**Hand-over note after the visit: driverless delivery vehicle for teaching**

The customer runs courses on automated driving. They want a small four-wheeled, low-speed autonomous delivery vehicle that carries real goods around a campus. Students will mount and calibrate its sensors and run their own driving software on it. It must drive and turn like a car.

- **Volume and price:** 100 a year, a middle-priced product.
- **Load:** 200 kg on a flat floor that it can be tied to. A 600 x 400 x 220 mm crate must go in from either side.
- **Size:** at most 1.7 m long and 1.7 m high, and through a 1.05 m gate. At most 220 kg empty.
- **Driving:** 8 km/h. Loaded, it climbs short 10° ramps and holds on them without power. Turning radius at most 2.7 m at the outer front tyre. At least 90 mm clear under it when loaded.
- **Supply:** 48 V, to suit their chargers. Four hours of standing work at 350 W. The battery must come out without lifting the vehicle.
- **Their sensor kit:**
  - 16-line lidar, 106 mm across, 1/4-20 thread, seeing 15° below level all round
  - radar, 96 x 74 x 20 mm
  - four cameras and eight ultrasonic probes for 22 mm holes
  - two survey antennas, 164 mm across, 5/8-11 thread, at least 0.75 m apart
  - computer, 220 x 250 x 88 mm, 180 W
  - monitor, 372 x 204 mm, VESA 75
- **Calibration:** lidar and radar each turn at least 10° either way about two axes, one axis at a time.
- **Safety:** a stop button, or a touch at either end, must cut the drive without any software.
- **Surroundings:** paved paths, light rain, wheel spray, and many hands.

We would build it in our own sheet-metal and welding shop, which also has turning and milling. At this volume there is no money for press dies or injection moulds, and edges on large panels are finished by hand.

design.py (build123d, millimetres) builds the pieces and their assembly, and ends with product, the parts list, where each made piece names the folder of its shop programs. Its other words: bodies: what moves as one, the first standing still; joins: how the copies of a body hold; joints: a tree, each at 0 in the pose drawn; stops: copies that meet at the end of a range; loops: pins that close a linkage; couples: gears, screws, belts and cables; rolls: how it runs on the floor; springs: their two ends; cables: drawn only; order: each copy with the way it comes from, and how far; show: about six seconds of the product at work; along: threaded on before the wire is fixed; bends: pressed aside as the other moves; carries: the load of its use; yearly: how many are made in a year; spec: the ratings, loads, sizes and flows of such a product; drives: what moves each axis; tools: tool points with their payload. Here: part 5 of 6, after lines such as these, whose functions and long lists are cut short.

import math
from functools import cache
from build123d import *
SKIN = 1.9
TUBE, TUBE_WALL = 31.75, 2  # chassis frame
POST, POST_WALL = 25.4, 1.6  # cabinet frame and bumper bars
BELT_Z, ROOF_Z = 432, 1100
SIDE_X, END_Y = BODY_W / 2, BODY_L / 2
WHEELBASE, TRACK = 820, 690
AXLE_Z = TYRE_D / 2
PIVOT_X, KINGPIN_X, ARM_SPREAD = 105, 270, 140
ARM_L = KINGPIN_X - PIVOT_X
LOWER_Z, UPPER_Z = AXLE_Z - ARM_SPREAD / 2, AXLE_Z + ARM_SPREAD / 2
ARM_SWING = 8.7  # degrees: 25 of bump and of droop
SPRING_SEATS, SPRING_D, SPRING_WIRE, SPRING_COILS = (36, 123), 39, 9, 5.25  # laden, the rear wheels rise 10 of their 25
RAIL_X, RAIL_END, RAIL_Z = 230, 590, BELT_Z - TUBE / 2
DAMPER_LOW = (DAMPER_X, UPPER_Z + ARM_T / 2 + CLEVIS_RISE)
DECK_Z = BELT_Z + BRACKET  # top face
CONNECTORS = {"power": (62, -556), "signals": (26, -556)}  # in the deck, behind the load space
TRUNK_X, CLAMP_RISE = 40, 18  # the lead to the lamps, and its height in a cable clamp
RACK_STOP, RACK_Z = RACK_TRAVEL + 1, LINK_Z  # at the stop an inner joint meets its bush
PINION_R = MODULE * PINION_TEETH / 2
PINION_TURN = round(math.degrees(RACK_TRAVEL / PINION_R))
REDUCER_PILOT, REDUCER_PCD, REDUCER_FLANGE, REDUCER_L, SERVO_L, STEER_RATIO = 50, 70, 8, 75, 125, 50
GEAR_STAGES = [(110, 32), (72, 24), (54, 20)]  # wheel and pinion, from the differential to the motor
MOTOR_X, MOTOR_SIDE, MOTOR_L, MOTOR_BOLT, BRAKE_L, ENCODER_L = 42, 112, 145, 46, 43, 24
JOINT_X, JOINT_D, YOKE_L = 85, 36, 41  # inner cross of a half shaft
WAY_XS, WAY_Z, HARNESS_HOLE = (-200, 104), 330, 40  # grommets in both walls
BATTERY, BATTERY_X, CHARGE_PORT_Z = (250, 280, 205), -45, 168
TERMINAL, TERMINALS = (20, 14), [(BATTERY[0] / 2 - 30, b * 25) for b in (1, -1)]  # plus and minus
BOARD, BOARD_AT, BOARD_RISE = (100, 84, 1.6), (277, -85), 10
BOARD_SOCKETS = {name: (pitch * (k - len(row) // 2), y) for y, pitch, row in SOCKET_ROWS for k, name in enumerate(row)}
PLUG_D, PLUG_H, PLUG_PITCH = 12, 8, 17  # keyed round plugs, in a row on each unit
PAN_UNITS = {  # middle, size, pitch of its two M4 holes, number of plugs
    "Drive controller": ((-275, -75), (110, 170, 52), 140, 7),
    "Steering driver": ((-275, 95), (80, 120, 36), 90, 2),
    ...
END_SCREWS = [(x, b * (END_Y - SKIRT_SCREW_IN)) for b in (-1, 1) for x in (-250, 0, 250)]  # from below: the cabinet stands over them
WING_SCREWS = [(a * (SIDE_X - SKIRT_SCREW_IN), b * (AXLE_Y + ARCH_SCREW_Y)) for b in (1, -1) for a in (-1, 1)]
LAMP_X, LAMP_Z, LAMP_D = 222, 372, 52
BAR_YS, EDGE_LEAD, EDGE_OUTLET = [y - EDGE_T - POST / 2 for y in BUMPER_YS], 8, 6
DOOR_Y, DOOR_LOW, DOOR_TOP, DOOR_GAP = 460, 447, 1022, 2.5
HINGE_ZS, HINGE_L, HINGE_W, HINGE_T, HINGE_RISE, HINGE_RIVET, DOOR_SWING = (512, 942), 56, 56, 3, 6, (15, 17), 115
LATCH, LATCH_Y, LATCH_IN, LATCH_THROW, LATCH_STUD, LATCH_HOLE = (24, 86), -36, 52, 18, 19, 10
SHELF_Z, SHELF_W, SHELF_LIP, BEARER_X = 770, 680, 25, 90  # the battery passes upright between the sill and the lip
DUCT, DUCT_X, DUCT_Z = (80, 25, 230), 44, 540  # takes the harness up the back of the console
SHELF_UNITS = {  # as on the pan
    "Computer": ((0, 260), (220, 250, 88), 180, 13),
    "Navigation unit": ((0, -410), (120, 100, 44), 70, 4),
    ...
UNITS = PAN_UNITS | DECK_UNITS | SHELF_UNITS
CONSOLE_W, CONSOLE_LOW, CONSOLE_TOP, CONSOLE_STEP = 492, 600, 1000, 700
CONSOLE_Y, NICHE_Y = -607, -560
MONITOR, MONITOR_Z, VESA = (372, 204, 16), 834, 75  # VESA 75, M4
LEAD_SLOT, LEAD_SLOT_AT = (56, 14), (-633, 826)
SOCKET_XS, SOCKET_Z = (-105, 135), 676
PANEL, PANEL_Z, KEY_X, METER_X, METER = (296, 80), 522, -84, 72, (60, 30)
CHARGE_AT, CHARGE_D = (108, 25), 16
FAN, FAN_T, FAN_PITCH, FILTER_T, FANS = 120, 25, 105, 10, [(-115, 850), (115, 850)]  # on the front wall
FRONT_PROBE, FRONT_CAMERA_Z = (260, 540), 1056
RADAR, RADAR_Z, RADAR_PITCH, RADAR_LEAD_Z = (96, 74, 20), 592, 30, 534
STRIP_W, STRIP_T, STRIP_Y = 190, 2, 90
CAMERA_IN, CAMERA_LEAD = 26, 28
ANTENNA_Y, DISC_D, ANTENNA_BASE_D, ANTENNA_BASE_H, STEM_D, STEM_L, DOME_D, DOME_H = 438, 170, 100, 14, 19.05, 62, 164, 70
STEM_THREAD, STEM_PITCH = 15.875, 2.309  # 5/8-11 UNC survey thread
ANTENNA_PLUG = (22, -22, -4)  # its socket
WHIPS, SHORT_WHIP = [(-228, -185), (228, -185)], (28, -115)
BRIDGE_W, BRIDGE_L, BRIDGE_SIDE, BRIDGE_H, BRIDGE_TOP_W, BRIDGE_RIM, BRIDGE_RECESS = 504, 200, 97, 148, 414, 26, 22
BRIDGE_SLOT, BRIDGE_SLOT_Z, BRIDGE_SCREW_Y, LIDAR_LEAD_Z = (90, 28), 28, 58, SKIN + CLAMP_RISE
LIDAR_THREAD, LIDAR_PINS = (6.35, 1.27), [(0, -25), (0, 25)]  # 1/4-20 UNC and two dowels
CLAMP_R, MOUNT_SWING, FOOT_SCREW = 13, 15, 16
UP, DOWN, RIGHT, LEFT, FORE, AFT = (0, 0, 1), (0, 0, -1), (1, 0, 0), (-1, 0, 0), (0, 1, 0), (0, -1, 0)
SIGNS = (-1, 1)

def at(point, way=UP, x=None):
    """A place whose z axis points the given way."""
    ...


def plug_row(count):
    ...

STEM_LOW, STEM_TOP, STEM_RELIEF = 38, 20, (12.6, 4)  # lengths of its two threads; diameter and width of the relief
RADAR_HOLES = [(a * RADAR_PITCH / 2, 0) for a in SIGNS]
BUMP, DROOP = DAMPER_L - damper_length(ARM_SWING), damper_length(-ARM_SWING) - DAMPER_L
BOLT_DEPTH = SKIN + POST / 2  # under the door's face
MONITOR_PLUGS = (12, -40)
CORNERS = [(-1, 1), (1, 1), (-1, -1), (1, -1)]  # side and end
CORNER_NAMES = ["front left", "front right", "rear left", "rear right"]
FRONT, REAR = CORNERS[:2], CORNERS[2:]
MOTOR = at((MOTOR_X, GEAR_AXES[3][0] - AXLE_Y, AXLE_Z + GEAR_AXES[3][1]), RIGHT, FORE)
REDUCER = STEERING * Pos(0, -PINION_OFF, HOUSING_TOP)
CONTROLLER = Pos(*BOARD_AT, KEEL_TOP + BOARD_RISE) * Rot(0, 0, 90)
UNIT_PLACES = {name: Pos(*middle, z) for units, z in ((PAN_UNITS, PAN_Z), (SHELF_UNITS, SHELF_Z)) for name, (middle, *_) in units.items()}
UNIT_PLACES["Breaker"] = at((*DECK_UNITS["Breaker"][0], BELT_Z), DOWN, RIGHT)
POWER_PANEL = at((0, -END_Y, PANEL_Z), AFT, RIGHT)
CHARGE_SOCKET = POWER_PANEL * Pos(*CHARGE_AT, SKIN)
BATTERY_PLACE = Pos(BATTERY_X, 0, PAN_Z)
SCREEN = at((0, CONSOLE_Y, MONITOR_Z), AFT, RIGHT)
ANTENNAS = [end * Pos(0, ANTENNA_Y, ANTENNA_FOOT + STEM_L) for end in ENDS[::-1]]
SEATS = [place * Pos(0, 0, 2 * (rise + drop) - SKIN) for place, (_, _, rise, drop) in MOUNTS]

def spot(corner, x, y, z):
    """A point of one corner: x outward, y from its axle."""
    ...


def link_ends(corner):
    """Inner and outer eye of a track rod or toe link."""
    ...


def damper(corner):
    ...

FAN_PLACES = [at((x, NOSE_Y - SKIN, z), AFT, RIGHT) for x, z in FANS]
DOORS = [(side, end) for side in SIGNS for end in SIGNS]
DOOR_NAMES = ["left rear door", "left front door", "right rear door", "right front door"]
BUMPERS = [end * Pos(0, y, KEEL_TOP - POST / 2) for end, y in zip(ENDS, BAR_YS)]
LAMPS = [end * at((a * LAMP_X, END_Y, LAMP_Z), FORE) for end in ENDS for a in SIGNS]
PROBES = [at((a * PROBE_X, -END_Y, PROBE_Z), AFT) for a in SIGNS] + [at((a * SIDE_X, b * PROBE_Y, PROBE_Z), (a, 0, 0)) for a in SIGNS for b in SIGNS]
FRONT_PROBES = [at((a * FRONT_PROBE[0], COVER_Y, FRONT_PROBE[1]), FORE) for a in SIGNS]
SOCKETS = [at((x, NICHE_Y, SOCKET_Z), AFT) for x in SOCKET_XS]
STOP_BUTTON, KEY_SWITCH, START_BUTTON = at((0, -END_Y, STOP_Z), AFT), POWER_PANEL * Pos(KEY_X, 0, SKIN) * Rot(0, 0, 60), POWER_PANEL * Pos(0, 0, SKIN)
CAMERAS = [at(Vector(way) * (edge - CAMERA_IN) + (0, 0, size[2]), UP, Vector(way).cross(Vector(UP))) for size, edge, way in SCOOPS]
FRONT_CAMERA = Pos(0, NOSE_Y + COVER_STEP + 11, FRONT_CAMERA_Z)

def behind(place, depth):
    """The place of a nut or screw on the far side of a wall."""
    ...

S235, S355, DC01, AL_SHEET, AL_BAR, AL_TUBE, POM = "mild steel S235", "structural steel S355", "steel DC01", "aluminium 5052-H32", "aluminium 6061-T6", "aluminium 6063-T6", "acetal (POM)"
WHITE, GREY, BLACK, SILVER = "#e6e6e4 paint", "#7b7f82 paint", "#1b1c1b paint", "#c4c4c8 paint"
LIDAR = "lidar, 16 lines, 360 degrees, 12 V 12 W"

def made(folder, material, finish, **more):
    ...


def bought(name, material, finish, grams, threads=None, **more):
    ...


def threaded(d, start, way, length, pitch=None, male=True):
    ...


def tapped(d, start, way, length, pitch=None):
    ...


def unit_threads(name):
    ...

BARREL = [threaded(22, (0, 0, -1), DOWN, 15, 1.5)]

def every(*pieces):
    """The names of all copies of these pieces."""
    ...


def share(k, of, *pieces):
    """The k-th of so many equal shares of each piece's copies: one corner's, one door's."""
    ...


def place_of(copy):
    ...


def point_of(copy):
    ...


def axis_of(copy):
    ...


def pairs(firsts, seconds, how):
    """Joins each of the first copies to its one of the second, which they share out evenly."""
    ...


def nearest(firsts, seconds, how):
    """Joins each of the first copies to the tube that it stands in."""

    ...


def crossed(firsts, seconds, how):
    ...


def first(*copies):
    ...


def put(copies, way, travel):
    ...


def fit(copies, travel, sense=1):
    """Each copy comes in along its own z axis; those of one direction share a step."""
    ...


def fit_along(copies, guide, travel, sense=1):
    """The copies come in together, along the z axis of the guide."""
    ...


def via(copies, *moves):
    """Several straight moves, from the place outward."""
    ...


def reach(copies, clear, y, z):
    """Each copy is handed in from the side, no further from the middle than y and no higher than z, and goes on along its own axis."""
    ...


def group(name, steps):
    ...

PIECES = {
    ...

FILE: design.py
    "Navigation unit": bought("GNSS and inertial navigation unit, two antennas, 12 V 5 W", "aluminium", "#24509a paint", 520, unit_threads("Navigation unit")),
    "Router": bought("4G and Wi-Fi router with Ethernet switch, 12 V 8 W", "steel", "black paint", 380, unit_threads("Router")),
    "Ultrasonic controller": bought("ultrasonic controller, 8 channels, CAN, 12 V 2 W", "ABS", "black plastic", 140, unit_threads("Ultrasonic controller")),
    "Lidar interface": bought("lidar interface box, 12 V, Ethernet", "aluminium", "aluminium", 150, unit_threads("Lidar interface")),
    "Fuse block": bought("fuse block 12 V, eight blade fuses of 1 to 3 A, with minus bus and lid", "PA6", "black plastic", 170, unit_threads("Fuse block")),
    "Radio receiver": bought("remote control receiver 2.4 GHz, 5 V, SBUS, aerial socket", "ABS", "black plastic", 20, unit_threads("Radio receiver")),
    "Wall grommet": bought("cable grommet, bore 32, groove 40 x 1.9", "rubber", "black rubber", 5),

    "Cable duct": bought("self-adhesive cable trunking 80 x 25 with lid, 230 long", "PVC", "grey plastic", 100),
    "Ultrasonic probe": bought("ultrasonic probe 22 mm, 40 kHz, 12 V", "ABS", "black plastic", 20, BARREL),
    "Camera": bought("USB camera 1920 x 1080, 5 V, M8 socket, on a tilting foot", "aluminium", "black paint", 70, [tapped(4, (0, 0, 0), UP, 9), tapped(4, (0, -11, 12), FORE, 9)]),
    "Camera screw, locking patch": {"bought": "ISO7380 M4x10"},
    "Pocket grommet": bought("slit cable grommet, bore 3, groove 12 x 4", "rubber EPDM", "black rubber", 0.8),
    "Camera grommet": bought("slit cable grommet, bore 3, groove 12 x 3", "rubber EPDM", "black rubber", 0.8),
    "Radar grommet": bought("slit cable grommet, bore 6.5, groove 12 x 3", "rubber EPDM", "black rubber", 0.8),
    "Nose grommet": bought("slit cable grommet, bore 6.5, groove 12 x 1.9", "rubber EPDM", "black rubber", 0.8),
    # roof and tower
    "Rear roof strip": made("rear_roof_strip", "acrylic", "black plastic"),
    "Front roof strip": made("front_roof_strip", "acrylic", "black plastic"),
    "Antenna disc": made("antenna_disc", AL_SHEET, WHITE),
    "Antenna base": made("antenna_base", AL_BAR, "black anodised aluminium"),
    "Antenna stem": made("antenna_stem", AL_BAR, "aluminium", threads=[threaded(12, (0, 0, -STEM_LOW), UP, 22), threaded(STEM_THREAD, (0, 0, STEM_L + 4), UP, STEM_TOP - 4, STEM_PITCH)]),
    "Stem nut": {"bought": "ISO7040 M12"},
    "Satellite antenna": bought("GNSS survey antenna 164 mm, 5/8-11, TNC", "ASA", "white plastic", 420, [tapped(STEM_THREAD, (0, 0, 0), UP, STEM_TOP + 4, STEM_PITCH)]),
    "Whip aerial": bought("4G and Wi-Fi whip aerial 220 mm, M8 bulkhead", "ABS", "#c9c9cc plastic", 45, [threaded(8, (0, 0, 0), DOWN, 12)]),
    "Short aerial": bought("2.4 GHz whip aerial 150 mm, M8 bulkhead", "ABS", "black plastic", 25, [threaded(8, (0, 0, 0), DOWN, 12)]),
    "Aerial nut": {"bought": "ISO7040 M8"},
    "Roof collar": bought("duct grommet with upstand, bore 62, groove 70 x 1.9", "rubber EPDM", "black rubber", 18),
    "Bridge hood": made("bridge_hood", AL_SHEET, WHITE),
    "Bridge wall": made("bridge_wall", AL_SHEET, WHITE),
    "Bridge liner": made("bridge_liner", AL_SHEET, WHITE),
    "Bridge rim": made("bridge_rim", AL_SHEET, WHITE),
    "Pedestal saddle": made("pedestal_saddle", AL_SHEET, WHITE),
    "Pedestal side": made("pedestal_side", AL_SHEET, WHITE),
    "Cable clamp": bought("self-adhesive cable clamp for a 6 mm lead", "PA6", "black plastic", 3),
    "Bridge screw, thread lock": {"bought": "ISO4762 M6x35"},
    "Bridge nut": {"bought": "CLINCH M6"},
    "Lidar foot": made("lidar_foot", DC01, SILVER),
    "Lidar cradle": made("lidar_cradle", DC01, SILVER),
    "Lidar seat": made("lidar_seat", DC01, SILVER),
    "Radar foot": made("radar_foot", DC01, SILVER),
    "Radar cradle": made("radar_cradle", DC01, SILVER),
    "Radar seat": made("radar_seat", DC01, SILVER),
    "Lidar foot screw, thread lock": {"bought": "ISO7380 M5x8"},
    "Radar foot screw, locking patch": {"bought": "ISO7380 M5x12"},
    "Cover spacer": bought("spacer for M5, 3 long, bore 5.3, outside 8, aluminium", "aluminium", "aluminium", 0.2),
    "Pedestal nut": {"bought": "CLINCH M5"},
    "Radar foot nut": {"bought": "CLINCH M5"},
    "Clamp screw, locking patch": {"bought": "ISO4762 M4x8"},
    "Clamp nut": {"bought": "CLINCH M4"},
    "Lidar base": bought(LIDAR, "aluminium", "#b4b4b8 paint", 420, [tapped(LIDAR_THREAD[0], (0, 0, 0), UP, 11, LIDAR_THREAD[1])]),
    "Lidar window": bought(LIDAR, "PC", "black plastic", 330),
    "Lidar cap": bought(LIDAR, "aluminium", "#8c8c90 paint", 120),
    "Lidar screw, thread lock": bought("socket cap screw 1/4-20 UNC x 3/8", "steel", "blackened steel", 5, [threaded(LIDAR_THREAD[0], (0, 0, 0), DOWN, 9.5, LIDAR_THREAD[1])]),
    "Lidar dowel": {"bought": "ISO2338 4x8"},
    "Radar": bought("millimetre-wave radar 77 GHz, 12 V 7 W, CAN", "PBT-GF30", "#303032 plastic", 280, [tapped(4, (x, y, 0), UP, 10) for x, y in RADAR_HOLES]),
    "Radar screw, locking patch": {"bought": "ISO7380 M4x10"},
}

# ---------------------------------------------------------------- how it moves

bodies, joints, loops, couples, stops, springs, bends = {"frame": []}, [], [], [], [], [], []


def joint(name, kind, on, copies, point, axis, **more):
    """A joint, and the body of the same name that it moves."""
    bodies[name] = copies
    joints.append({"name": name, "type": kind, "on": on, "moves": name, "at": list(point), "axis": list(axis), **more})


def mesh(follows, drive, ratio, between):
    couples.append({"follows": follows, "drive": drive, "ratio": ratio, "between": between, "unit": True})


joint("steering", "hinge", "frame", every("Steering pinion", "Reducer output", "Pinion bearing inner ring"), point_of("Steering pinion-1"), UP, range=[-PINION_TURN, PINION_TURN])
joint("steering rotor", "hinge", "frame", every("Steering rotor"), point_of("Steering rotor-1"), UP)
joint("rack", "slide", "frame", every("Steering rack", "Inner joint, thread lock"), point_of("Steering rack-1"), RIGHT, range=[-RACK_STOP, RACK_STOP])
stops += [{"joint": "rack", "at": -a * RACK_STOP, "between": [f"Inner joint, thread lock-{n}", f"Rack bush-{n}"]} for n, a in enumerate(SIGNS, 1)]
mesh("steering rotor", "steering", STEER_RATIO, ["Steering rotor-1", "Reducer output-1"])
couples.append({"follows": "rack", "drive": "steering", "ratio": -math.radians(PINION_R), "between": ["Steering rack-1", "Steering pinion-1"]})

joint("differential", "hinge", "frame", every("Differential"), point_of("Differential-1"), RIGHT)
joint("slow layshaft", "hinge", "frame", every("Slow layshaft"), point_of("Slow layshaft-1"), RIGHT)
joint("fast layshaft", "hinge", "frame", every("Fast layshaft"), point_of("Fast layshaft-1"), RIGHT)
joint("drive rotor", "hinge", "frame", every("Gearbox input", "Drive rotor", "Brake disc", "Encoder disc"), point_of("Gearbox input-1"), RIGHT)
TRAIN = [("differential", "Differential-1"), ("slow layshaft", "Slow layshaft-1"), ("fast layshaft", "Fast layshaft-1"), ("drive rotor", "Gearbox input-1")]
for (drive, wheel), (follows, pinion), (large, small) in zip(TRAIN, TRAIN[1:], GEAR_STAGES):
    mesh(follows, drive, -large / small, [pinion, wheel])

KNUCKLES = ["Left knuckle-1", "Right knuckle-1", "Left knuckle-2", "Right knuckle-2"]
LINK_RODS, LINK_EYES = every("Track rod", "Toe link"), [(1,), (2,), (3, 5), (4, 6)]
ARM_PIECES = ("Wishbone plate", "Wishbone sleeve", "Pivot bush", "Ball joint housing", "Ball joint circlip")
for k, (c, name) in enumerate(zip(CORNERS, CORNER_NAMES)):
    lift, (inner, outer), n = (0, -c[0], 0), link_ends(c), k + 1
    joint(f"{name} suspension", "hinge", "frame", share(2 * k, 8, *ARM_PIECES), spot(c, PIVOT_X, 0, LOWER_Z), lift, range=[-ARM_SWING, ARM_SWING])
    joint(f"{name} upper wishbone", "hinge", "frame", share(2 * k + 1, 8, *ARM_PIECES, "Damper bolt", "Damper nut") + [f"Damper clevis-{n + 4}"], spot(c, PIVOT_X, 0, UPPER_Z), lift)
    upright = share(k, 4, "Ball stud", "Ball stud nut", "Hub carrier", "Carrier screw, thread lock", "Hub bearing outer ring", "Steering arm bolt", "Steering arm nut")
    joint(f"{name} knuckle", "ball", f"{name} suspension", [KNUCKLES[k], *upright, f"Rod end spacer-{2 * n - 1}", f"Rod end spacer-{2 * n}", f"Rod end ball-{n}"], spot(c, KINGPIN_X, 0, LOWER_Z), UP)
    joint(f"{name} link", "ball", f"{name} knuckle", [LINK_RODS[k], *[f"{piece}-{j}" for j in LINK_EYES[k] for piece in ("Rod end", "Jam nut")]], outer, (outer - inner).normalized())
    joint(f"{name} wheel", "hinge", f"{name} knuckle", share(k, 4, "Stub axle", "Hub bearing inner ring", "Hub spacer", "Circlip", "Rim", "Tyre", "Wheel screw, thread lock", "Hub cap"), spot(c, TRACK / 2, 0, AXLE_Z), RIGHT)
    joint(f"{name} damper", "hinge", "frame", [f"Damper body-{n}", f"Damper spring-{n}"], point_of(f"Damper body-{n}"), lift)
    joint(f"{name} damper rod", "slide", f"{name} damper", share(k, 4, "Damper rod", "Helper spring", "Bump rubber"), point_of(f"Damper body-{n}"), axis_of(f"Damper body-{n}"), range=[-DROOP, BUMP])
    loops += [
        {"between": [f"{name} upper wishbone", f"{name} knuckle"], "type": "ball", "at": list(spot(c, KINGPIN_X, 0, UPPER_Z)), "axis": list(UP)},
        {"between": [f"{name} link", "rack" if c in FRONT else "frame"], "type": "ball", "at": list(inner), "axis": list(UP)},
        {"between": [f"{name} damper rod", f"{name} upper wishbone"], "at": list(spot(c, DAMPER_LOW[0], 0, DAMPER_LOW[1])), "axis": list(FORE)},
    ]
    stops += [{"joint": f"{name} suspension", "at": a * ARM_SWING, "between": [f"Damper rod-{n}", f"Damper body-{n}"]} for a in SIGNS]
    seats = [list((damper(c) * Pos(0, 0, -z)).position) for z in SPRING_SEATS]
    springs.append({"copy": f"Damper spring-{n}", "from": [f"{name} damper", seats[0]], "to": [f"{name} damper rod", seats[1]]})
    bends.append([f"Bump rubber-{n}", f"Damper body-{n}"])
    if c in FRONT:
        bends += [[f"Rack gaiter-{n}", f"{piece}-{n}"] for piece in ("Track rod", "Inner joint, thread lock")]
    else:
        j, near, far = k - 1, spot(c, JOINT_X, 0, AXLE_Z), spot(c, JOINT_X + ARM_L, 0, AXLE_Z)
        bodies[f"{name} wheel"] += [f"Outer yoke-{j}", f"Drive pin-{j}"]
        joint(f"{name} output", "hinge", "frame", [f"Gearbox output-{j}", f"Inner yoke-{j}"], spot(c, MOTOR_X - 12, 0, AXLE_Z), RIGHT)
        joint(f"{name} inner cross", "hinge", f"{name} output", [f"Joint cross-{2 * j - 1}"], near, FORE)
        joint(f"{name} half shaft", "hinge", f"{name} inner cross", [f"Half shaft-{j}"], near, UP)
        joint(f"{name} outer cross", "hinge", f"{name} half shaft", [f"Joint cross-{2 * j}"], far, UP)
        loops += [{"between": [f"{name} outer cross", f"{name} wheel"], "at": list(spot(c, JOINT_X + ARM_L, b * (JOINT_D / 2 - 4), AXLE_Z)), "axis": list(FORE)} for b in SIGNS]  # its two trunnions
        mesh(f"{name} output", "differential", 1, [f"Gearbox output-{j}", "Differential-1"])  # as when running straight; in a bend only their mean follows it

LEAVES = ["Rear door-1", "Front door-1", "Rear door-2", "Front door-2"]
UPRIGHTS = [[f"Door stiffener-{k + 1}"] + [f"Door stiffener-{5 + k // 2}"] * (end > 0) for k, (_, end) in enumerate(DOORS)]
for k, ((side, end), name) in enumerate(zip(DOORS, DOOR_NAMES)):
    bolts = {f"{name} {which} bolt": copy for which, copy in zip(("lower", "upper"), share(k // 2, 2, "Latch bolt"))} if end < 0 else {}
    copies = [LEAVES[k], *UPRIGHTS[k], *share(k, 4, "Door rail", "Moving leaf", "Door rivet", "Door pull")] + (share(k // 2, 2, "Latch case", "Latch stud", "Latch nut") if bolts else [])
    after = {} if bolts else {"after": {DOOR_NAMES[k - 1]: 20}}  # the rear leaf holds the front one shut
    joint(name, "hinge", "frame", copies, (side * (SIDE_X + HINGE_RISE), end * DOOR_Y, HINGE_ZS[0]), (0, 0, side * end), range=[0, DOOR_SWING], holds_by=[f"Moving leaf-{2 * k + 1}", f"Fixed leaf-{2 * k + 1}"], **after)  # friction in its hinges holds it open
    stops.append({"joint": name, "at": DOOR_SWING, "between": [f"Moving leaf-{2 * k + 1}", f"Fixed leaf-{2 * k + 1}"]})
    for (bolt, copy), way in zip(bolts.items(), (DOWN, UP)):
        joint(bolt, "slide", name, [copy], (place_of(copy) * Pos(0, 20, -BOLT_DEPTH)).position, way, range=[0, LATCH_THROW], holds_by=[copy, copy.replace("bolt", "case")])

for k, (sensor, axes, carried) in enumerate((("Lidar", ("roll", "pitch"), ("Lidar base", "Lidar window", "Lidar cap", "Lidar dowel", "Lidar screw, thread lock")), ("Radar", ("yaw", "pitch"), ("Radar", "Radar screw, locking patch")))):
    on = "frame"
    for stage, (axis, piece) in enumerate(zip(axes, ("cradle", "seat"))):
        name, (pivot, clamp, *_) = f"{sensor.lower()} {axis}", share(2 * k + stage, 4, "Clamp screw, locking patch")
        copies = [f"{sensor} {piece}-1"] + (every(*carried) if stage else share(2 * k + 1, 4, "Clamp screw, locking patch", "Clamp nut"))
        joint(name, "hinge", on, copies, point_of(pivot), axis_of(pivot), range=[-MOUNT_SWING, MOUNT_SWING], holds_by=[clamp, copies[0]])
        stops += [{"joint": name, "at": a * MOUNT_SWING, "between": [clamp, copies[0]]} for a in SIGNS]
        on = name

# ---------------------------------------------------------------- what holds it together

PLATES, SKIRT_NUTS = every("Axle plate", "Gearbox plate"), every("Skirt nut")
DECK_NUTS, SIDE_NUTS, WING_NUTS = SKIRT_NUTS[: len(END_SCREWS)], SKIRT_NUTS[len(END_SCREWS) : -len(WING_SCREWS)], SKIRT_NUTS[-len(WING_SCREWS) :]
joins = [
    # MIG welds of frame, wishbones and bumpers
    *crossed(PLATES, every("Keel rail", "Deck rail"), "weld"),
    *crossed(every("Cross tube", "End tube"), every("Deck rail"), "weld"),
    *pairs(every("Outrigger"), every("Deck rail"), "weld"),
    *[[copy, f"{rail}-{1 + k % 2}", "weld"] for k, copy in enumerate(every("Frame strut")) for rail in ("Keel rail", "Deck rail")],
    *nearest(every("Frame sleeve", "Tapped sleeve", "Toe link post"), every("Keel rail", "Deck rail", "Outrigger"), "weld"),
    *pairs(share(0, 2, "Damper clevis"), share(0, 2, "Cross tube"), "weld"),
    *pairs(share(1, 2, "Damper clevis"), every("Wishbone plate")[1::2], "weld"),
    *pairs(every("Wishbone plate"), every("Wishbone sleeve"), "weld"),
    *crossed(every("Bumper bar", "Bumper apron"), every("Keel rail"), "weld"),
    *pairs(every("Bumper apron"), every("Bumper bar"), "weld"),
    # TIG welds of the aluminium body; those that show are ground flush
    *pairs(every("Skirt chin"), every("Skirt end"), "weld"),
    *crossed(every("Floor tube", "Cabinet hoop"), every("Cabinet sill"), "weld"),
    *crossed(every("Cant rail", "Roof stringer"), every("Cabinet hoop"), "weld"),
    *nearest(every("Cabinet sleeve", "Stringer sleeve"), every("Cabinet sill", "Floor tube", "Roof stringer"), "weld"),
    *pairs(every("Shelf tube"), every("Cabinet hoop"), "weld"),
    *crossed(every("Shelf tube", "Shelf bearer"), every("Equipment shelf"), "weld"),
    *crossed(every("Shelf bearer"), every("Shelf tube"), "weld"),
    *crossed(every("Cabinet sill", "Cant rail", "Cabinet hoop", "Rear panel", "Front wall", "Front band"), every("Body shell"), "weld"),
    *crossed(every("Front ledge"), every("Front band"), "weld"),
    *crossed(every("Left console cheek", "Right console cheek", "Keyboard shelf", "Rear panel"), every("Console back"), "weld"),
    ["Radar support-1", "Front wall-1", "weld"],
    *[[upright, leaf, "weld"] for uprights, leaf in zip(UPRIGHTS, LEAVES) for upright in uprights],
    *pairs(every("Door rail"), LEAVES, "weld"),
    *pairs(every("Door rail"), every("Door stiffener")[:4], "weld"),
    *crossed(every("Bridge wall", "Bridge rim", "Pedestal saddle"), every("Bridge hood"), "weld"),
    *pairs(every("Bridge liner"), every("Bridge wall"), "weld"),
    *crossed(every("Pedestal side"), every("Pedestal saddle"), "weld"),
    # pressed in
    *pairs(every("Pivot bush"), every("Wishbone sleeve"), "press"),
    *pairs(every("Ball joint housing"), every("Wishbone plate"), "press"),
    *pairs(every("Hub bearing inner ring"), every("Stub axle"), "press"),
    *pairs(every("Lidar dowel"), every("Lidar base"), "press"),
    *pairs(every("Rack bush", "Pinion bearing outer ring"), every("Rack housing"), "press"),
    *pairs(every("Drive pin"), share(1, 2, "Stub axle"), "press"),
    *pairs(every("Drive pin"), every("Outer yoke"), "press"),
    *pairs(every("Tube plug"), every("Bumper bar"), "press"),
    *pairs(every("Hatch nut") + DECK_NUTS, every("Deck"), "press"),
    *pairs(every("Strap nut", "Cover nut", "Board standoff"), every("Belly pan"), "press"),
    *pairs(SIDE_NUTS, every("Skirt side"), "press"),
    *pairs(WING_NUTS, every("Skirt end"), "press"),
    *pairs(every("Fan nut"), every("Front wall"), "press"),
    *pairs(every("Radar foot nut"), every("Radar support"), "press"),
    *pairs(every("Terminal boot"), every("Battery"), "press"),
    *pairs(every("Panel clinch nut"), every("Rear panel"), "press"),
    *pairs(every("Latch stud"), every("Rear door"), "press"),
    *[[nut_, f"Bridge wall-{1 + (point_of(nut_)[1] < 0)}", "press"] for nut_ in every("Bridge nut")],
    *pairs(every("Pedestal nut"), every("Pedestal saddle"), "press"),
    *pairs(every("Clamp nut"), every("Lidar foot", "Lidar cradle", "Radar foot", "Radar cradle"), "press"),
    # bonded, snapped in, or only laid there
    *pairs(every("Hub bearing outer ring"), every("Hub carrier"), "glue"),  # retaining compound
    ["Pinion bearing inner ring-1", "Steering pinion-1", "glue"],
    *pairs(every("Rack gaiter"), every("Rack bush"), "clamp"),
    *pairs(every("Large gaiter clamp"), every("Rack gaiter"), "clamp"),
    *pairs(every("Small gaiter clamp"), every("Rack gaiter"), "clamp"),
    *crossed(every("Door seal"), every("Cabinet hoop"), "glue"),
    ["Cover gasket-1", "Front wall-1", "glue"],
    ["Cable duct-1", "Console back-1", "glue"],
    ["Floor mat-1", "Deck-1", "glue"],
    *pairs(every("Safety edge"), every("Bumper bar"), "glue"),
    *pairs(every("Cover boss"), every("Front cover"), "glue"),
    *pairs(every("Rear camera pocket", "Side camera pocket", "Rear roof strip", "Front roof strip"), every("Body shell"), "glue"),
    *pairs(every("Door pull"), LEAVES, "snap"),
    *pairs(every("Hub cap"), every("Rim"), "snap"),
    *pairs(every("Strap pad"), every("Battery strap"), "glue"),
    *pairs(every("Cable clamp"), ["Cross tube-1", "Cross tube-2", "Bridge wall-2"], "glue"),
    ["Battery meter-1", "Power panel-1", "snap"],
    ["Keyboard carton-1", "Keyboard shelf-1", "rests"],
    ["Keyboard-1", "Body shell-1", "rests"],
]

# ---------------------------------------------------------------- order of assembly


def corner_steps(k):
    """One corner is built on the bench, slid in from the side and hung on its two pivot bolts."""
    c, name, n = CORNERS[k], CORNER_NAMES[k], k + 1
    out, into = (c[0], 0, 0), (-c[0], 0, 0)
    steps = []
    for j, which in ((2 * k, "lower"), (2 * k + 1, "upper")):
        arm = first(f"Wishbone plate-{j + 1}") + put([f"Wishbone sleeve-{j + 1}"], into, 40) + put([f"Damper clevis-{n + 4}"], UP, 40) * (which == "upper")
        arm += fit(share(j, 8, "Pivot bush"), 30) + put([f"Crush tube-{j + 1}"], FORE, 140) + fit(share(j, 8, "Ball joint housing", "Ball stud"), 70) + fit([f"Ball joint circlip-{j + 1}"], 20, -1)
        steps += group(f"{name} {which} wishbone", arm)
    bearings = [share(2 * k + j, 8, "Hub bearing outer ring", "Hub bearing inner ring") for j in (0, 1)]
    hub = first(f"Stub axle-{n}") + put(bearings[1], into, 90) + put([f"Hub spacer-{n}"], into, 90) + put([f"Hub carrier-{n}"], into, 90) + put(bearings[0], into, 50) + put([f"Circlip-{n}"], into, 40)
    hub += put([KNUCKLES[k]], into, 90) + fit(share(k, 4, "Carrier screw, thread lock"), 100)
    for j, which, way in ((2 * k, "lower", DOWN), (2 * k + 1, "upper", UP)):
        hub += put([f"@{name} {which} wishbone"], way, 50) + fit([f"Ball stud nut-{j + 1}"], 17)
    hub += put(share(k, 4, "Damper body", "Damper rod", "Damper spring", "Helper spring", "Bump rubber"), axis_of(f"Damper body-{n}"), 40) + fit([f"Damper bolt-{2 * n}"], 50) + fit([f"Damper nut-{2 * n}"], 20)
    if c in REAR:
        hub += put(share(k - 2, 2, "Inner yoke", "Joint cross", "Half shaft", "Outer yoke"), into, 240) + put([f"Drive pin-{k - 1}"], FORE, 90)
    steps += group(f"{name} corner", hub) + put([f"@{name} corner"], out, 300)
    steps += [step for bolt in share(k, 4, "Pivot bolt") for step in fit([bolt], 170)] + fit(share(k, 4, "Pivot nut"), 25)
    steps += fit([f"Damper bolt-{2 * n - 1}"], 50) + fit([f"Damper nut-{2 * n - 1}"], 20)
    if c in REAR:
        steps += group(f"{name} link", first(LINK_RODS[k]) + eye_steps(k)) + put([f"@{name} link"], AFT, 50)
        steps += put([f"Rod end spacer-{k + 7}"], UP, 20) + fit([f"Toe link bolt-{k - 1}"], 100) + fit([f"Toe link nut-{k - 1}"], 30)
    return steps + put(share(k, 5, "Rod end spacer"), AFT, 40) + fit([f"Steering arm bolt-{n}"], 60) + fit([f"Steering arm nut-{n}"], 25)


def eye_steps(k):
    """Jam nuts and rod ends go onto one link."""
    return [step for j in LINK_EYES[k] for copies in ([f"Jam nut-{j}"], [f"Rod end-{j}", f"Rod end ball-{j}"]) for step in fit_along(copies, f"Jam nut-{j}", 30, -1)]


def track_rod_steps(k):
    """The inner joint is screwed into the rack, and its gaiter is drawn over it."""
    joint_, rod, gaiter, large, small = share(k, 2, "Inner joint, thread lock", "Track rod", "Rack gaiter", "Large gaiter clamp", "Small gaiter clamp")
    boot = group(f"gaiter {k + 1}", first(gaiter) + fit([large], 15, -1) + fit([small], 15))
    return fit_along([joint_, rod], joint_, 30) + boot + via([f"@gaiter {k + 1}"], Vector(axis_of(gaiter)) * 60, Vector(axis_of(rod)) * 130) + eye_steps(k)


def door_steps(k):
    side, end = DOORS[k]
    out, into = (side, 0, 0), (-side, 0, 0)
    steps = first(LEAVES[k]) + put(UPRIGHTS[k], into, 30) + put(share(k, 4, "Door rail"), into, 30) + put([f"Door pull-{k + 1}"], out, 30)
    if end < 0:
        steps += put(share(k // 2, 2, "Latch stud"), out, 20)
        for j in (k, k + 1):
            steps += put(share(j, 4, "Latch case", "Latch bolt"), into, 40)
        steps += fit(share(k // 2, 2, "Latch nut"), 20)
    for j in (2 * k, 2 * k + 1):
        steps += put(share(j, 8, "Fixed leaf", "Moving leaf"), out, 20)
    steps += put(share(k, 4, "Door rivet"), out, 20)
    hang = put([f"@{DOOR_NAMES[k]}"], out, 60)
    return group(DOOR_NAMES[k], steps) + hang + put(share(k, 4, "Post rivet"), out, 20)


def mount_steps(k, sensor, parts, screws, fixings):
    """Foot and cradle each get their nuts; the sensor is screwed to its seat; then the three are clamped together."""
    way, name = axis_of(f"{sensor} foot-1"), sensor.lower()
    steps = group(f"{name} foot", first(f"{sensor} foot-1") + fit(share(2 * k, 4, "Clamp nut"), 8))
    steps += group(f"{name} cradle", first(f"{sensor} cradle-1") + fit(share(2 * k + 1, 4, "Clamp nut"), 8))
    steps += group(name, first(f"{sensor} seat-1") + put(every(*parts), way, 20) + fit(every(*screws), 50))
    steps += put([f"@{name} foot"], way, 30) + fixings
    return steps + put([f"@{name} cradle"], way, 50) + fit(share(2 * k, 4, "Clamp screw, locking patch"), 15) + put([f"@{name}"], way, 50) + fit(share(2 * k + 1, 4, "Clamp screw, locking patch"), 15)


NUTS, DOORWAY = every("Panel nut"), (330, 950)
UNIT_SCREWS = [[screw for screw in every("Unit screw, locking patch") if (point_of(screw)[2] > DECK_Z) == high] for high in (False, True)]
order = [
    # chassis frame with its bumpers
    *first(*every("Keel rail")),
    *put(PLATES, UP, 60),
    *put(every("Frame strut"), UP, 20),
    *put(every("Deck rail"), UP, 50),
    *[s for k in (0, 1) for s in group(f"damper tube {k + 1}", first(f"Cross tube-{k + 1}") + put(share(k, 4, "Damper clevis"), DOWN, 20)) + put([f"@damper tube {k + 1}"], UP, 90)],
    *put(share(1, 2, "Cross tube") + every("End tube", "Outrigger"), UP, 50),
    *put(every("Frame sleeve", "Tapped sleeve", "Toe link post"), UP, 40),
    *[step for k, way in enumerate((FORE, AFT)) for step in put([f"Bumper bar-{k + 1}"], way, 70)],
    *put(every("Bumper apron"), UP, 20),
    *put(every("Cable clamp")[:2], DOWN, 30),
    # drive and steering
    *group("drive unit", first(*every("Gearbox case", "Differential", "Gearbox output", "Slow layshaft", "Fast layshaft", "Gearbox input")) + put(every("Drive motor", "Drive rotor", "Parking brake", "Release lever", "Brake disc", "Drive encoder", "Encoder disc"), RIGHT, 80) + fit(every("Motor screw, thread lock"), 240)),
    *via(["@drive unit"], (0, 335, 0), (0, 0, 60), (-85, 0, 0), (0, 0, 300)),
    *fit(every("Gearbox bolt, thread lock"), 55),
    *group(
        "steering gear",
        first("Rack housing-1")
        + put(every("Pinion bearing outer ring", "Pinion bearing inner ring"), UP, 60)
        + fit(every("Rack bush"), 30)
        + fit(every("Bush screw, thread lock"), 25)
        + put(every("Steering rack"), RIGHT, 160)
        + put(every("Steering pinion"), UP, 60)
        + put(every("Steering reducer", "Reducer output", "Steering motor", "Steering rotor"), UP, 60)
        + fit(every("Reducer screw, thread lock"), 220)
        + put(every("Rack yoke"), FORE, 30)
        + put(every("Yoke screw, thread lock"), FORE, 20),
    ),
    *via(["@steering gear"], (0, -40, 0), (0, 0, 300)),
    *fit(every("Mounting screw, thread lock"), 25),
    *track_rod_steps(0),
    *track_rod_steps(1),
    *[step for k in range(4) for step in corner_steps(k)],
    # belly pan, safety edges and battery
    *group(
        "belly pan",
        first("Belly pan-1")
        + put(every("Strap nut", "Cover nut", "Board standoff"), DOWN, 15)
        + fit(every("Wall grommet"), 10)
        + put(every(*PAN_UNITS), UP, 250)
        + fit(UNIT_SCREWS[0], 20)
        + put(every("Controller board"), UP, 250)
        + fit(every("Board screw, locking patch"), 250),
    ),
    *via(["@belly pan"], (0, 0, 10), (860, 0, 0)),
    *[s for k, way in enumerate((FORE, AFT)) for s in put([f"Safety edge-{k + 1}"], way, 80) + fit([f"Bumper grommet-{k + 1}"], 10) + fit(share(k, 2, "Tube plug"), 20)],
    *fit(every("Keel bolt"), 60),
    *fit(every("Keel nut"), 25),
    *put(every("Electrics cover"), UP, 100),
    *fit(every("Cover screw, thread lock"), 20),
    *put(every("Battery"), UP, 300),
    *put(every("Terminal boot"), UP, 20),
    *[s for k in (1, 2) for s in group(f"strap {k}", first(f"Battery strap-{k}") + put([f"Strap pad-{k}"], DOWN, 220)) + put([f"@strap {k}"], UP, 300)],
    *fit(every("Strap screw, thread lock"), 300),
    # deck and skirt
    *group(
        "deck",
        first("Deck-1")
        + put(every("Hatch nut", "Breaker"), DOWN, 15)
        + put(DECK_NUTS + every("Harness connector"), UP, 35)
        + fit(every("Breaker screw, locking patch") + NUTS[15:17], 35),
    ),
    *put(["@deck"], UP, 60),
    *fit(every("Lashing eye, thread lock"), 25),
    *put(every("Hatch"), UP, 20),
    *fit(every("Hatch screw, locking patch"), 20),
    *[
        step
        for k, way in enumerate((FORE, AFT))
        for step in group(f"skirt end {k + 1}", first(f"Skirt end-{k + 1}") + fit(WING_NUTS[2 * k : 2 * k + 2], 10) + put([f"Skirt chin-{k + 1}"], way, 30) + fit(share(k, 2, "Lamp"), 40) + fit(NUTS[2 * k : 2 * k + 2], 40))
        + put([f"@skirt end {k + 1}"], way, 340)
    ],
    *[step for k, way in enumerate((LEFT, RIGHT)) for step in group(f"skirt side {k + 1}", first(f"Skirt side-{k + 1}") + fit(SIDE_NUTS[5 * k : 5 * k + 5], 10)) + put([f"@skirt side {k + 1}"], way, 130)],
    *fit(every("Skirt screw, thread lock"), 20),
    *put(every("Floor mat"), UP, 60),
    # cabinet, on a bench
    *group("console", first("Console back-1") + put(every("Left console cheek"), LEFT, 20) + put(every("Right console cheek"), RIGHT, 20) + put(every("Keyboard shelf"), AFT, 100)),
    *group("rear wall", first("Rear panel-1") + fit(every("Panel clinch nut"), 10) + put(["@console"], FORE, 170)),
    *[s for k in (0, 1) for s in group(f"bridge wall {k + 1}", first(f"Bridge wall-{k + 1}") + put(every("Bridge nut")[1 - k :: 2], UP, 10) + put([f"Bridge liner-{k + 1}"], (FORE, AFT)[k], 20))],
    *group("pedestal", first("Pedestal saddle-1") + fit(every("Pedestal nut"), 10) + put(["Pedestal side-1"], FORE, 60) + put(["Pedestal side-2"], AFT, 60)),
    *group(
        "tower",
        first("Bridge hood-1")
        + [s for k, way in enumerate((FORE, AFT)) for s in put([f"@bridge wall {k + 1}"], way, 70) + put([f"Bridge rim-{k + 1}"], way, 20)]
        + put(["@pedestal"], UP, 20)
        + via(every("Cable clamp")[2:], (0, 40, 0), (0, 0, -40))
        + mount_steps(0, "Lidar", ("Lidar base", "Lidar window", "Lidar cap"), ("Lidar dowel", "Lidar screw, thread lock"), fit(every("Lidar foot screw, thread lock"), 60)),
    ),
    *group(
        "nose",
        first("Front cover-1")
        + put(every("Cover boss"), AFT, 30)
        + fit(every("Camera grommet", "Radar grommet"), 10)
        + fit(every("Ultrasonic probe")[6:], 35)
        + fit(NUTS[-2:], 90)
        + put(["Camera-4"], FORE, 80)
        + fit(["Camera screw, locking patch-4"], 30),
    ),
    *[s for k, pocket in enumerate(every("Rear camera pocket", "Side camera pocket"), 1) for s in group(f"camera {k}", first(pocket) + fit([f"Pocket grommet-{k}"], 60) + put([f"Camera-{k}"], UP, 60) + fit([f"Camera screw, locking patch-{k}"], 15))],
    *group("power panel", first("Power panel-1") + put(every("Key switch", "Key"), AFT, 55) + put(every("Start button", "Battery meter", "Charge socket"), AFT, 45) + fit(NUTS[13:15] + every("Socket nut"), 55)),
    *group("front wall", first("Front wall-1") + fit(every("Fan nut"), 10)),
    *group("radar support", first("Radar support-1") + fit(every("Radar foot nut"), 10)),
    *group(
        "cabinet",
        first(*every("Cabinet sill"))
        + put(every("Floor tube"), UP, 40)
        + put(every("Cabinet hoop"), UP, 40)
        + put(["Shelf tube-1"], AFT, 120)
        + put(["Shelf tube-2"], FORE, 120)
        + put(every("Shelf bearer"), UP, 40)
        + via(every("Equipment shelf"), (0, 0, 40), (0, 1060, 0))
        + put(every("Cant rail", "Roof stringer"), UP, 120)
        + put(every("Cabinet sleeve", "Stringer sleeve"), UP, 40)
        + put(every("Body shell"), UP, 700)
        + put(["@rear wall"], AFT, 130)
        + put(["@front wall"], FORE, 20)
        + put(every("Front band"), FORE, 20)
        + via(every("Front ledge"), (0, 0, 10), (0, 120, 0))
        + put(["@radar support"], FORE, 20)
        + via(["@camera 1"], (0, 70, 0), (0, 0, -150), (0, 250, 0), (520, 0, 0))
        + [step for k, a in ((2, -1), (3, 1)) for step in via([f"@camera {k}"], (0, 0, -12), (-a * 90, 0, 0), (0, 0, -150), (a * 190, 0, 0))]
        + reach(every("Fan", "Fan filter", "Fan screw, locking patch"), 50, *DOORWAY)
        + via(every("Cable duct"), (0, 5, 0), (0, 0, -70), (0, 250, 0), (450, 0, 0))
        + put(every("Monitor"), AFT, 70)
        + via(every("Monitor screw, locking patch"), (0, 150, 0), (0, 0, 60), (0, 100, 0), (480, 0, 0))
        + put(every(*SHELF_UNITS), UP, 100)
        + fit(UNIT_SCREWS[1], 20)
        + put(every("Lead grommet"), LEFT, 10)
        + fit(every("Ultrasonic probe")[:6] + every("USB socket", "Emergency stop button"), 130)
        + reach(NUTS[4:13], 50, *DOORWAY)
        + put(["@power panel"], AFT, 110)
        + fit(every("Panel screw, thread lock"), 20)
        + put(every("Rear roof strip", "Front roof strip"), UP, 20)
        + put(every("Roof collar"), UP, 15)
        + put(["@tower"], UP, 30)
        + via(every("Bridge screw, thread lock"), (0, 0, -130), (600, 0, 0))
        + [step for piece in ("Antenna disc", "Antenna base", "Antenna stem") for step in put(every(piece), UP, 50)]
        + put(every("Satellite antenna", "Whip aerial", "Short aerial"), UP, 30)
        + reach(every("Stem nut", "Aerial nut"), 30, *DOORWAY)
        + put(every("Nose grommet", "Cover gasket"), FORE, 10)
        + put(["@nose"], FORE, 120)
        + reach(every("Front cover screw"), 20, *DOORWAY)
        + put(every("Cover spacer"), FORE, 10)
        + mount_steps(1, "Radar", ("Radar",), ("Radar screw, locking patch",), fit(every("Radar foot screw, locking patch"), 60)),
    ),
    # cabinet, wheels and doors onto the chassis
    *put(["@cabinet"], UP, 50),
    *reach(every("Body washer", "Body bolt, thread lock"), 70, *DOORWAY),
    *fit(every("Door seal"), 20, -1),
    *[step for k, c in enumerate(CORNERS) for step in put(share(k, 4, "Rim", "Tyre"), (c[0], 0, 0), 180) + fit(share(k, 4, "Wheel screw, thread lock"), 100) + fit([f"Hub cap-{k + 1}"], 100)],
    *[step for k in (1, 0, 3, 2) for step in door_steps(k)],
    *put(every("Keyboard carton"), AFT, 170),
    *put(every("Keyboard"), UP, 420),
]


# ---------------------------------------------------------------- wiring
# Charging, 58.4 V 10 A from a charger outside: socket in the power panel > the battery's charge port and BMS.
# 48 V, battery (40 Ah, BMS 80 A) > breaker 63 A > contactor > drive controller (25 A, 60 A peak, 10 mm2) > steering driver (10 A peak).
#   A second before the contactor closes, the precharge relay bridges it with 33 ohm: 1.8 A at most fill the drivers' 4 mF to 99.9 %.
#   The lead between the two drivers carries their CAN too.
#   Drive controller: motor phases (3 x 6 mm2) and encoder. Steering driver: servo motor, its holding brake and its encoder, one hybrid lead.
# 48 V, breaker 16 A > both converters (2.5 mm2). A pilot lead runs to the key: "on" starts them and feeds the battery meter,
#   "drive" also tells the board, "off" leaves everything dead.
# 24 V 15 A > chassis fuse block: computer (7.5 A, fuse 10 A), controller board and through it the safety relay (1.6 A, fuse 3 A).
#   Safety relay: both contacts of the stop button on channels of their own, both safety edges, and the contactor's mirror contact;
#   the start button resets it. Without software, one of its contacts cuts the 24 V of contactor, precharge relay and parking brake,
#   the other the drive controller's torque. Both brakes close; the computer stays on.
#   Board outputs: contactor coil (0.25 A), precharge relay (0.04 A), parking brake (1 A), four lamps (0.17 A), 5 V for the radio receiver.
#   Board inputs: what the safety relay reports, key switch, start button, receiver. CAN to the two drivers and to the computer.
#   Board plugs: supply JST VH 2, brake Micro-Fit 2, receiver JST PH 3; JST XH 2 for the lamps, 3 for CAN, 4 for the coils,
#   5 for the panel, 6 for the safety relay. Only the two lamp plugs and the two CAN plugs are alike, each pair with one pin-out.
# 12 V 15 A > fuse block on the shelf, with a fuse each for monitor, router, lidar interface, navigation unit,
#   ultrasonic controller, radar and two fans (4.7 A in all).
# Computer: Ethernet to the router and through it to the lidar, CAN to navigation unit, ultrasonic controller and radar,
#   USB to four cameras and two sockets, HDMI to the monitor.
# Coaxial leads: navigation unit to two satellite antennas, router to two whips, radio receiver to the short aerial.
# The harness runs under the deck to two sealed connectors behind the load space, and from there up a duct to the shelf.
# Apart from the single cores behind the battery, every lead is a sheathed cable with its own return.
# The leads to steering driver, precharge relay and key have in-line fuses, 15 A, 3 A and 2 A, which are not drawn
# Leads that run side by side are tied into bundles; ties and plugs are not drawn

SLOT_X, BEHIND_Y, WALL_Y, OUTSIDE_Y, TRUNK_Z = WAY_XS[1], -160, 154, 215, BELT_Z - TUBE - CLAMP_RISE  # lanes round the battery, and beyond the pan's walls
LEVELS, OVER_HOOD = (205, 222, 236, 250, 260), 304  # under the electrics cover, and over it
LOW_Z, MID_Z, HIGH_Z, CEILING_Z, DROP_Y = 490, SHELF_Z + 70, SHELF_Z + 130, 1050, 515  # lanes in the cabinet
PINS = {  # each lead of the harness: its connector, its place in that, and its place in the pan's grommet
    "24 V": ("power", (3.5, 2), (9, 7)),
    "12 V": ("power", (-3.5, 2), (9, 0)),
    "charge": ("power", (0, -4), None),
    "stop": ("signals", (0, 5), (3, 7)),
    "bus": ("signals", (5, 0), (3, 0)),
    "receiver": ("signals", (-5, 0), (-3, 0)),
    "pilot": ("signals", (0, 0), (-9, 0)),
    "panel": ("signals", (0, -5), (-3, -7)),
}


def plug(unit, k):
    _, (_, _, h), _, count = UNITS[unit]
    return UNIT_PLACES[unit] * Pos(0, plug_row(count)[k][1], h + PLUG_H)


def socket(name):
    return CONTROLLER * Pos(*BOARD_SOCKETS[name], BOARD[2])


def to(**place):
    return place


def route(d, start, legs, end):
    """Points and directions of a cable that leaves one plug, runs from corner to corner in bends of four diameters, and enters another."""
    corners = [start.position]
    for leg in legs:
        corners.append(Vector(*[leg.get(name, value) for name, value in zip("xyz", corners[-1])]))
    axis = Plane(end).z_dir
    before = end.position + axis * (corners[-1] - end.position).dot(axis)
    corners += [before] * ((before - corners[-1]).length > 0.01) + [end.position]
    points = [(corners[0], Plane(start).z_dir)]
    for a, b, c in zip(corners, corners[1:], corners[2:]):
        u, v = (b - a).normalized(), (c - b).normalized()
        cut = min(4 * d, (b - points[-1][0]).length, (c - b).length / (1 if c is corners[-1] else 2))
        points += [(b - u * cut, u), (b + v * cut, v)]
    points.append((end.position, -axis))
    return [["frame", list(p), list(way)] for (p, way), (last, _) in zip(points, [(None, None), *points]) if last is None or (p - last).length > 0.5]


def lead(d, start, *legs_and_end, finish="black rubber"):
    return {"d": d, "finish": finish, "through": route(d, start, legs_and_end[:-1], legs_and_end[-1])}


def looped(cable, body, end):
    """The cable goes on in a free loop to a plug outside."""
    return {**cable, "through": [*cable["through"], [body, list(end.position), list(-Plane(end).z_dir)]]}


def forward(dx, dz):
    """Along the battery, up, and out through the right grommet of the pan's front wall."""
    return to(x=SLOT_X + dx), to(y=WALL_Y), to(z=WAY_Z + dz), to(y=OUTSIDE_Y)


def rearward(dx, dz):
    """Up beside the battery, and out through the right grommet of the pan's rear wall."""
    return to(x=SLOT_X + dx), to(z=WAY_Z + dz), to(y=-OUTSIDE_Y - 12 - dx)


def pole(name, way):
    """Where a lead of the harness ends in its connector, over or under the deck."""
    connector, (u, v), _ = PINS[name]
    x, y = CONNECTORS[connector]
    return at((x + u, y + v, DECK_Z + (20 if way == UP else -30)), way)


def under_deck(name, d, start, level):
    end = pole(name, DOWN)
    return lead(d, start, to(z=level), *rearward(*PINS[name][2]), to(x=end.position.X), end)


def up_duct(name, d, *legs_and_end):
    y = NICHE_Y + SKIN + DUCT[1] / 2 + PINS[name][1][1]
    return lead(d, pole(name, UP), to(z=LOW_Z - 10), to(y=y, z=DUCT_Z - 10), *legs_and_end)


def over(place):
    """The leg along the vehicle that ends level with a plug, and the plug."""
    return to(y=place.position.Y), place


def antenna_lead(k):
    """Up through the roof, out of the bridge's slot, and along the roof strip."""
    end, b = ANTENNAS[k] * at(ANTENNA_PLUG, DOWN), SIGNS[k]
    high, low = ROOF_Z + BRIDGE_SLOT_Z - 4, ROOF_Z + STRIP_T + 1.6
    legs = to(x=end.position.X, y=b * 12), to(z=high), to(y=b * BRIDGE_L / 2), to(y=b * 150, z=low), to(y=b * (ANTENNA_Y - DISC_D / 2 - 5)), to(y=end.position.Y, z=high + 10)
    return lead(3, plug("Navigation unit", k), to(z=CEILING_Z), *legs, end)


def roof_lead(start, end):
    return lead(3, start, to(z=CEILING_Z), end)


PLUS, MINUS = (BATTERY_PLACE * Pos(x, y, BATTERY[2] + TERMINAL[1]) for x, y in TERMINALS)
OVER_BATTERY, RED = PLUS.position.Z + 24.5, "red rubber"
MOTOR_TOPS = [MOTOR * at((0, up, along), FORE) for up, along in ((66, MOTOR_L - 45), (51.5, MOTOR_L + BRAKE_L / 2), (30, MOTOR_L + BRAKE_L + ENCODER_L / 2))]
LAMP_TAILS, PROBE_TAILS = [behind(p, 30) for p in LAMPS], [behind(p, 24) for p in PROBES + FRONT_PROBES]
KEY_TAIL, START_TAIL, METER_TAIL = behind(KEY_SWITCH, 45), behind(START_BUTTON, 36), behind(POWER_PANEL * Pos(METER_X, 0, SKIN), 1)

CAMERA_SIDES = [p * at((16, 0, 23), RIGHT) for p in CAMERAS] + [FRONT_CAMERA * at((16, 5, 12), RIGHT)]
SLOT_Y, SLOT_Z = LEAD_SLOT_AT
PILOT_TAIL, SERVO_SIDE = KEY_TAIL * Pos(-5, 0), REDUCER * at((0, -27, REDUCER_L + SERVO_L - 22), AFT)

CHARGE_PORT = BATTERY_PLACE * at((-BATTERY[0] / 2 - PLUG_H, 0, CHARGE_PORT_Z), LEFT)
FAN_TAILS, RADAR_PLUG = [fan * at((0, FAN / 2, FAN_T / 2), FORE) for fan in FAN_PLACES], SEATS[1] * at((0, RADAR[1] / 2, RADAR[2] / 2), FORE)
LINE_IN, LINE_OUT = plug("Contactor", 2), plug("Contactor", 1)

cables = [
    # 48 V
    lead(8, PLUS, to(z=OVER_BATTERY), to(x=SLOT_X + 40), to(z=WAY_Z), plug("Breaker", 2), finish=RED),
    lead(8, plug("Breaker", 0), to(z=OVER_HOOD), to(x=SLOT_X), to(z=LEVELS[3]), LINE_IN, finish=RED),
    lead(8, LINE_OUT, to(z=LEVELS[2]), to(x=SLOT_X - 16), to(y=BEHIND_Y), to(x=-195), *over(plug("Drive controller", 2)), finish=RED),
    lead(8, MINUS * Pos(0, 2), to(z=OVER_BATTERY), plug("Drive controller", 4)),
    lead(7, plug("Drive controller", 6), to(z=LEVELS[2]), plug("Steering driver", 0)),
    *[lead(3, plug("Precharge relay", k), to(z=LEVELS[1]), stud * Pos(5.6, 0), finish=RED) for k, stud in ((1, LINE_OUT), (2, LINE_IN))],
    lead(4, plug("Breaker", 1), to(z=OVER_HOOD), to(x=SLOT_X + 8), to(z=LEVELS[4]), plug("Converter 24 V", 3), finish=RED),
    lead(4, MINUS * Pos(0, -4), to(z=OVER_BATTERY - 10), to(x=SLOT_X + 17, y=plug("Converter 24 V", 2).position.Y), to(z=LEVELS[1]), plug("Converter 24 V", 2)),
    lead(5, plug("Converter 24 V", 0), to(z=LEVELS[0] + 5), plug("Converter 12 V", 1)),
    # motors, brake and encoders
    lead(11, plug("Drive controller", 0), to(z=WAY_Z + 2), to(x=WAY_XS[0] - 7), to(y=MOTOR.position.Y - 1), MOTOR_TOPS[0], finish="orange rubber"),
    lead(6, plug("Drive controller", 1), to(z=WAY_Z + 2), to(x=WAY_XS[0] + 9), to(y=-OUTSIDE_Y + 10), to(x=MOTOR_TOPS[2].position.X), MOTOR_TOPS[2]),
    lead(4, socket("brake"), to(z=LEVELS[2]), *rearward(9, -7)[:2], *over(MOTOR_TOPS[1])),
    lead(7, plug("Steering driver", 1), to(z=WAY_Z), to(x=WAY_XS[0]), to(y=OUTSIDE_Y - 10), to(x=0, z=SERVO_SIDE.position.Z), SERVO_SIDE),
    # 24 V, controller board and safety relay
    lead(6, plug("Converter 24 V", 4), to(z=LEVELS[0] + 7), plug("Chassis fuse block", 0)),
    lead(4, plug("Chassis fuse block", 1), to(z=LEVELS[0] + 8), to(x=218), *over(socket("supply"))),
    lead(4, socket("drive bus"), to(z=LEVELS[1] + 4), to(x=SLOT_X - 16), to(y=BEHIND_Y), to(x=-205), *over(plug("Drive controller", 3))),
    lead(3, socket("contactor") * Pos(-2.5, 0), to(z=LEVELS[1]), plug("Contactor", 0)),
    lead(3, socket("contactor") * Pos(2.5, 0), to(z=LEVELS[0]), plug("Precharge relay", 0)),
    lead(3, plug("Safety relay", 0), to(z=LEVELS[1] + 5), plug("Contactor", 3)),
    lead(5, plug("Safety relay", 1), to(z=LEVELS[4] + 6), *over(socket("safety relay"))),
    lead(3, plug("Safety relay", 2), to(z=LEVELS[3]), to(x=SLOT_X - 16), to(y=BEHIND_Y), to(x=-185), *over(plug("Drive controller", 5))),
]
LANES = [(forward(9, 0), forward(3, -9)), (rearward(3, -7), rearward(-3, 7))]  # for the lamps and for the safety edge
for k, (end, name, (lamps, edge)) in enumerate(zip((1, -1), ("front", "rear"), LANES)):
    left, right = LAMP_TAILS[2 * k : 2 * k + 2][::end]
    cables += [
        lead(6, socket(name), to(z=LEVELS[3 * k]), *lamps, to(x=TRUNK_X), to(z=TRUNK_Z), to(y=end * (RAIL_END - 20)), to(x=LAMP_X, z=LAMP_Z), right),
        lead(4, right * Pos(0, 6), to(y=end * RAIL_END), left * Pos(0, 6)),
        lead(3, plug("Safety relay", 5 - k), to(z=LEVELS[1]), *edge, to(x=TRUNK_X + 6), to(z=TRUNK_Z - 9), to(y=end * (RAIL_END + 15)), to(x=0), BUMPERS[k] * at((0, POST / 2 - EDGE_OUTLET, 0), AFT)),
    ]
cables += [
    # the harness under the deck
    under_deck("24 V", 6, plug("Chassis fuse block", 2), LEVELS[2]),
    under_deck("12 V", 6, plug("Converter 12 V", 0), LEVELS[1] - 8),
    lead(6, CHARGE_PORT, to(x=WAY_XS[0]), to(y=-OUTSIDE_Y - 25), to(x=pole("charge", DOWN).position.X), pole("charge", DOWN)),
    under_deck("stop", 5, plug("Safety relay", 3), LEVELS[3]),
    under_deck("bus", 4, socket("computer bus"), LEVELS[3]),
    under_deck("receiver", 3, socket("receiver"), LEVELS[2]),
    under_deck("pilot", 4, plug("Converter 24 V", 1), LEVELS[1]),
    under_deck("panel", 5, socket("panel"), LEVELS[3]),
    # the harness in the cabinet
    up_duct("24 V", 6, to(z=HIGH_Z), *over(plug("Computer", 0))),
    up_duct("12 V", 6, to(z=MID_Z + 20), *over(plug("Fuse block", 0))),
    up_duct("bus", 4, to(z=HIGH_Z + 8), *over(plug("Computer", 1))),
    up_duct("receiver", 3, to(z=MID_Z - 10), *over(plug("Radio receiver", 0))),
    up_duct("stop", 5, to(z=HIGH_Z), to(x=0, z=CEILING_Z - 80), behind(STOP_BUTTON, 46)),
    lead(6, pole("charge", UP), to(z=LOW_Z), to(x=CHARGE_AT[0], y=-RAIL_END, z=PANEL_Z + CHARGE_AT[1]), behind(CHARGE_SOCKET, 20)),
    lead(5, pole("panel", UP), to(z=LOW_Z), to(x=KEY_X, y=-DROP_Y - 55, z=PANEL_Z), KEY_TAIL),
    lead(4, pole("pilot", UP), to(z=LOW_Z + 10), to(x=PILOT_TAIL.position.X, y=-DROP_Y - 45, z=PILOT_TAIL.position.Z), PILOT_TAIL),
    lead(3, KEY_TAIL * Pos(5, 0), to(y=-DROP_Y - 80), START_TAIL),
    lead(3, KEY_TAIL * Pos(0, 5), to(y=-DROP_Y - 72), METER_TAIL),
    # 12 V and data on the shelf
    lead(4, plug("Fuse block", 5), to(z=MID_Z - 10), to(x=70), to(y=plug("Ultrasonic controller", 0).position.Y), plug("Ultrasonic controller", 0)),
    lead(4, plug("Fuse block", 4), to(z=MID_Z - 10), plug("Lidar interface", 1)),
    lead(4, plug("Fuse block", 3), to(z=MID_Z + 10), plug("Router", 1)),
    lead(4, plug("Fuse block", 2), to(z=MID_Z + 10), to(x=100), to(y=plug("Navigation unit", 2).position.Y), plug("Navigation unit", 2)),
    lead(5, plug("Router", 2), to(z=MID_Z - 8), plug("Lidar interface", 0)),
    lead(5, plug("Router", 4), to(z=HIGH_Z), to(y=plug("Computer", 2).position.Y), plug("Computer", 2)),
    lead(4, plug("Navigation unit", 3), to(z=HIGH_Z), to(x=-60), to(y=plug("Computer", 3).position.Y), plug("Computer", 3)),
    lead(4, plug("Ultrasonic controller", 9), to(z=HIGH_Z - 10), to(x=60), to(y=plug("Computer", 4).position.Y), plug("Computer", 4)),
    *[lead(3, plug("Fuse block", 7 + k), to(z=HIGH_Z + 80 - 10 * k), to(x=tail.position.X), tail) for k, tail in enumerate(FAN_TAILS)],
    # monitor and sockets of the console
    *[
        lead(4, start, to(z=HIGH_Z + 16 + 6 * k), to(x=CONSOLE_W / 2 + 50 + 6 * k), to(y=SLOT_Y), to(z=SLOT_Z + side * 8), to(x=CONSOLE_W / 2 - 8), to(x=CONSOLE_W / 2 - 24, y=CONSOLE_Y - MONITOR[2] / 2, z=MONITOR_Z + y), SCREEN * at((MONITOR[0] / 2 + 17, y, MONITOR[2] / 2), RIGHT))
        for k, (start, side, y) in enumerate(zip((plug("Fuse block", 1), plug("Computer", 5)), (1, -1), MONITOR_PLUGS))
    ],
    *[lead(4, plug("Computer", 6 + k), to(z=HIGH_Z + 30), to(x=x), to(y=-DROP_Y + 8), to(z=SOCKET_Z), behind(SOCKETS[k], 26)) for k, x in enumerate(SOCKET_XS)],
    # aerials
    *[antenna_lead(k) for k in (0, 1)],
    *[roof_lead(plug("Router", k), at((*point, ROOF_Z - 12), DOWN)) for k, point in zip((0, 3), WHIPS)],
    roof_lead(plug("Radio receiver", 1), at((*SHORT_WHIP, ROOF_Z - 12), DOWN)),
    # cameras, radar and lidar
    *[lead(3, plug("Computer", 8 + k), to(z=CEILING_Z - 10 * (k == 0)), to(x=-70 - 5 * k), to(y=hole.Y), to(x=hole.X), to(z=side.position.Z), side) for k, side in enumerate(CAMERA_SIDES[:3]) for hole in [(side * Pos(0, 0, CAMERA_LEAD - 16)).position]],
    lead(3, plug("Computer", 11), to(z=FRONT_CAMERA_Z + 12), to(x=CAMERA_LEAD), to(y=CAMERA_SIDES[3].position.Y), CAMERA_SIDES[3]),
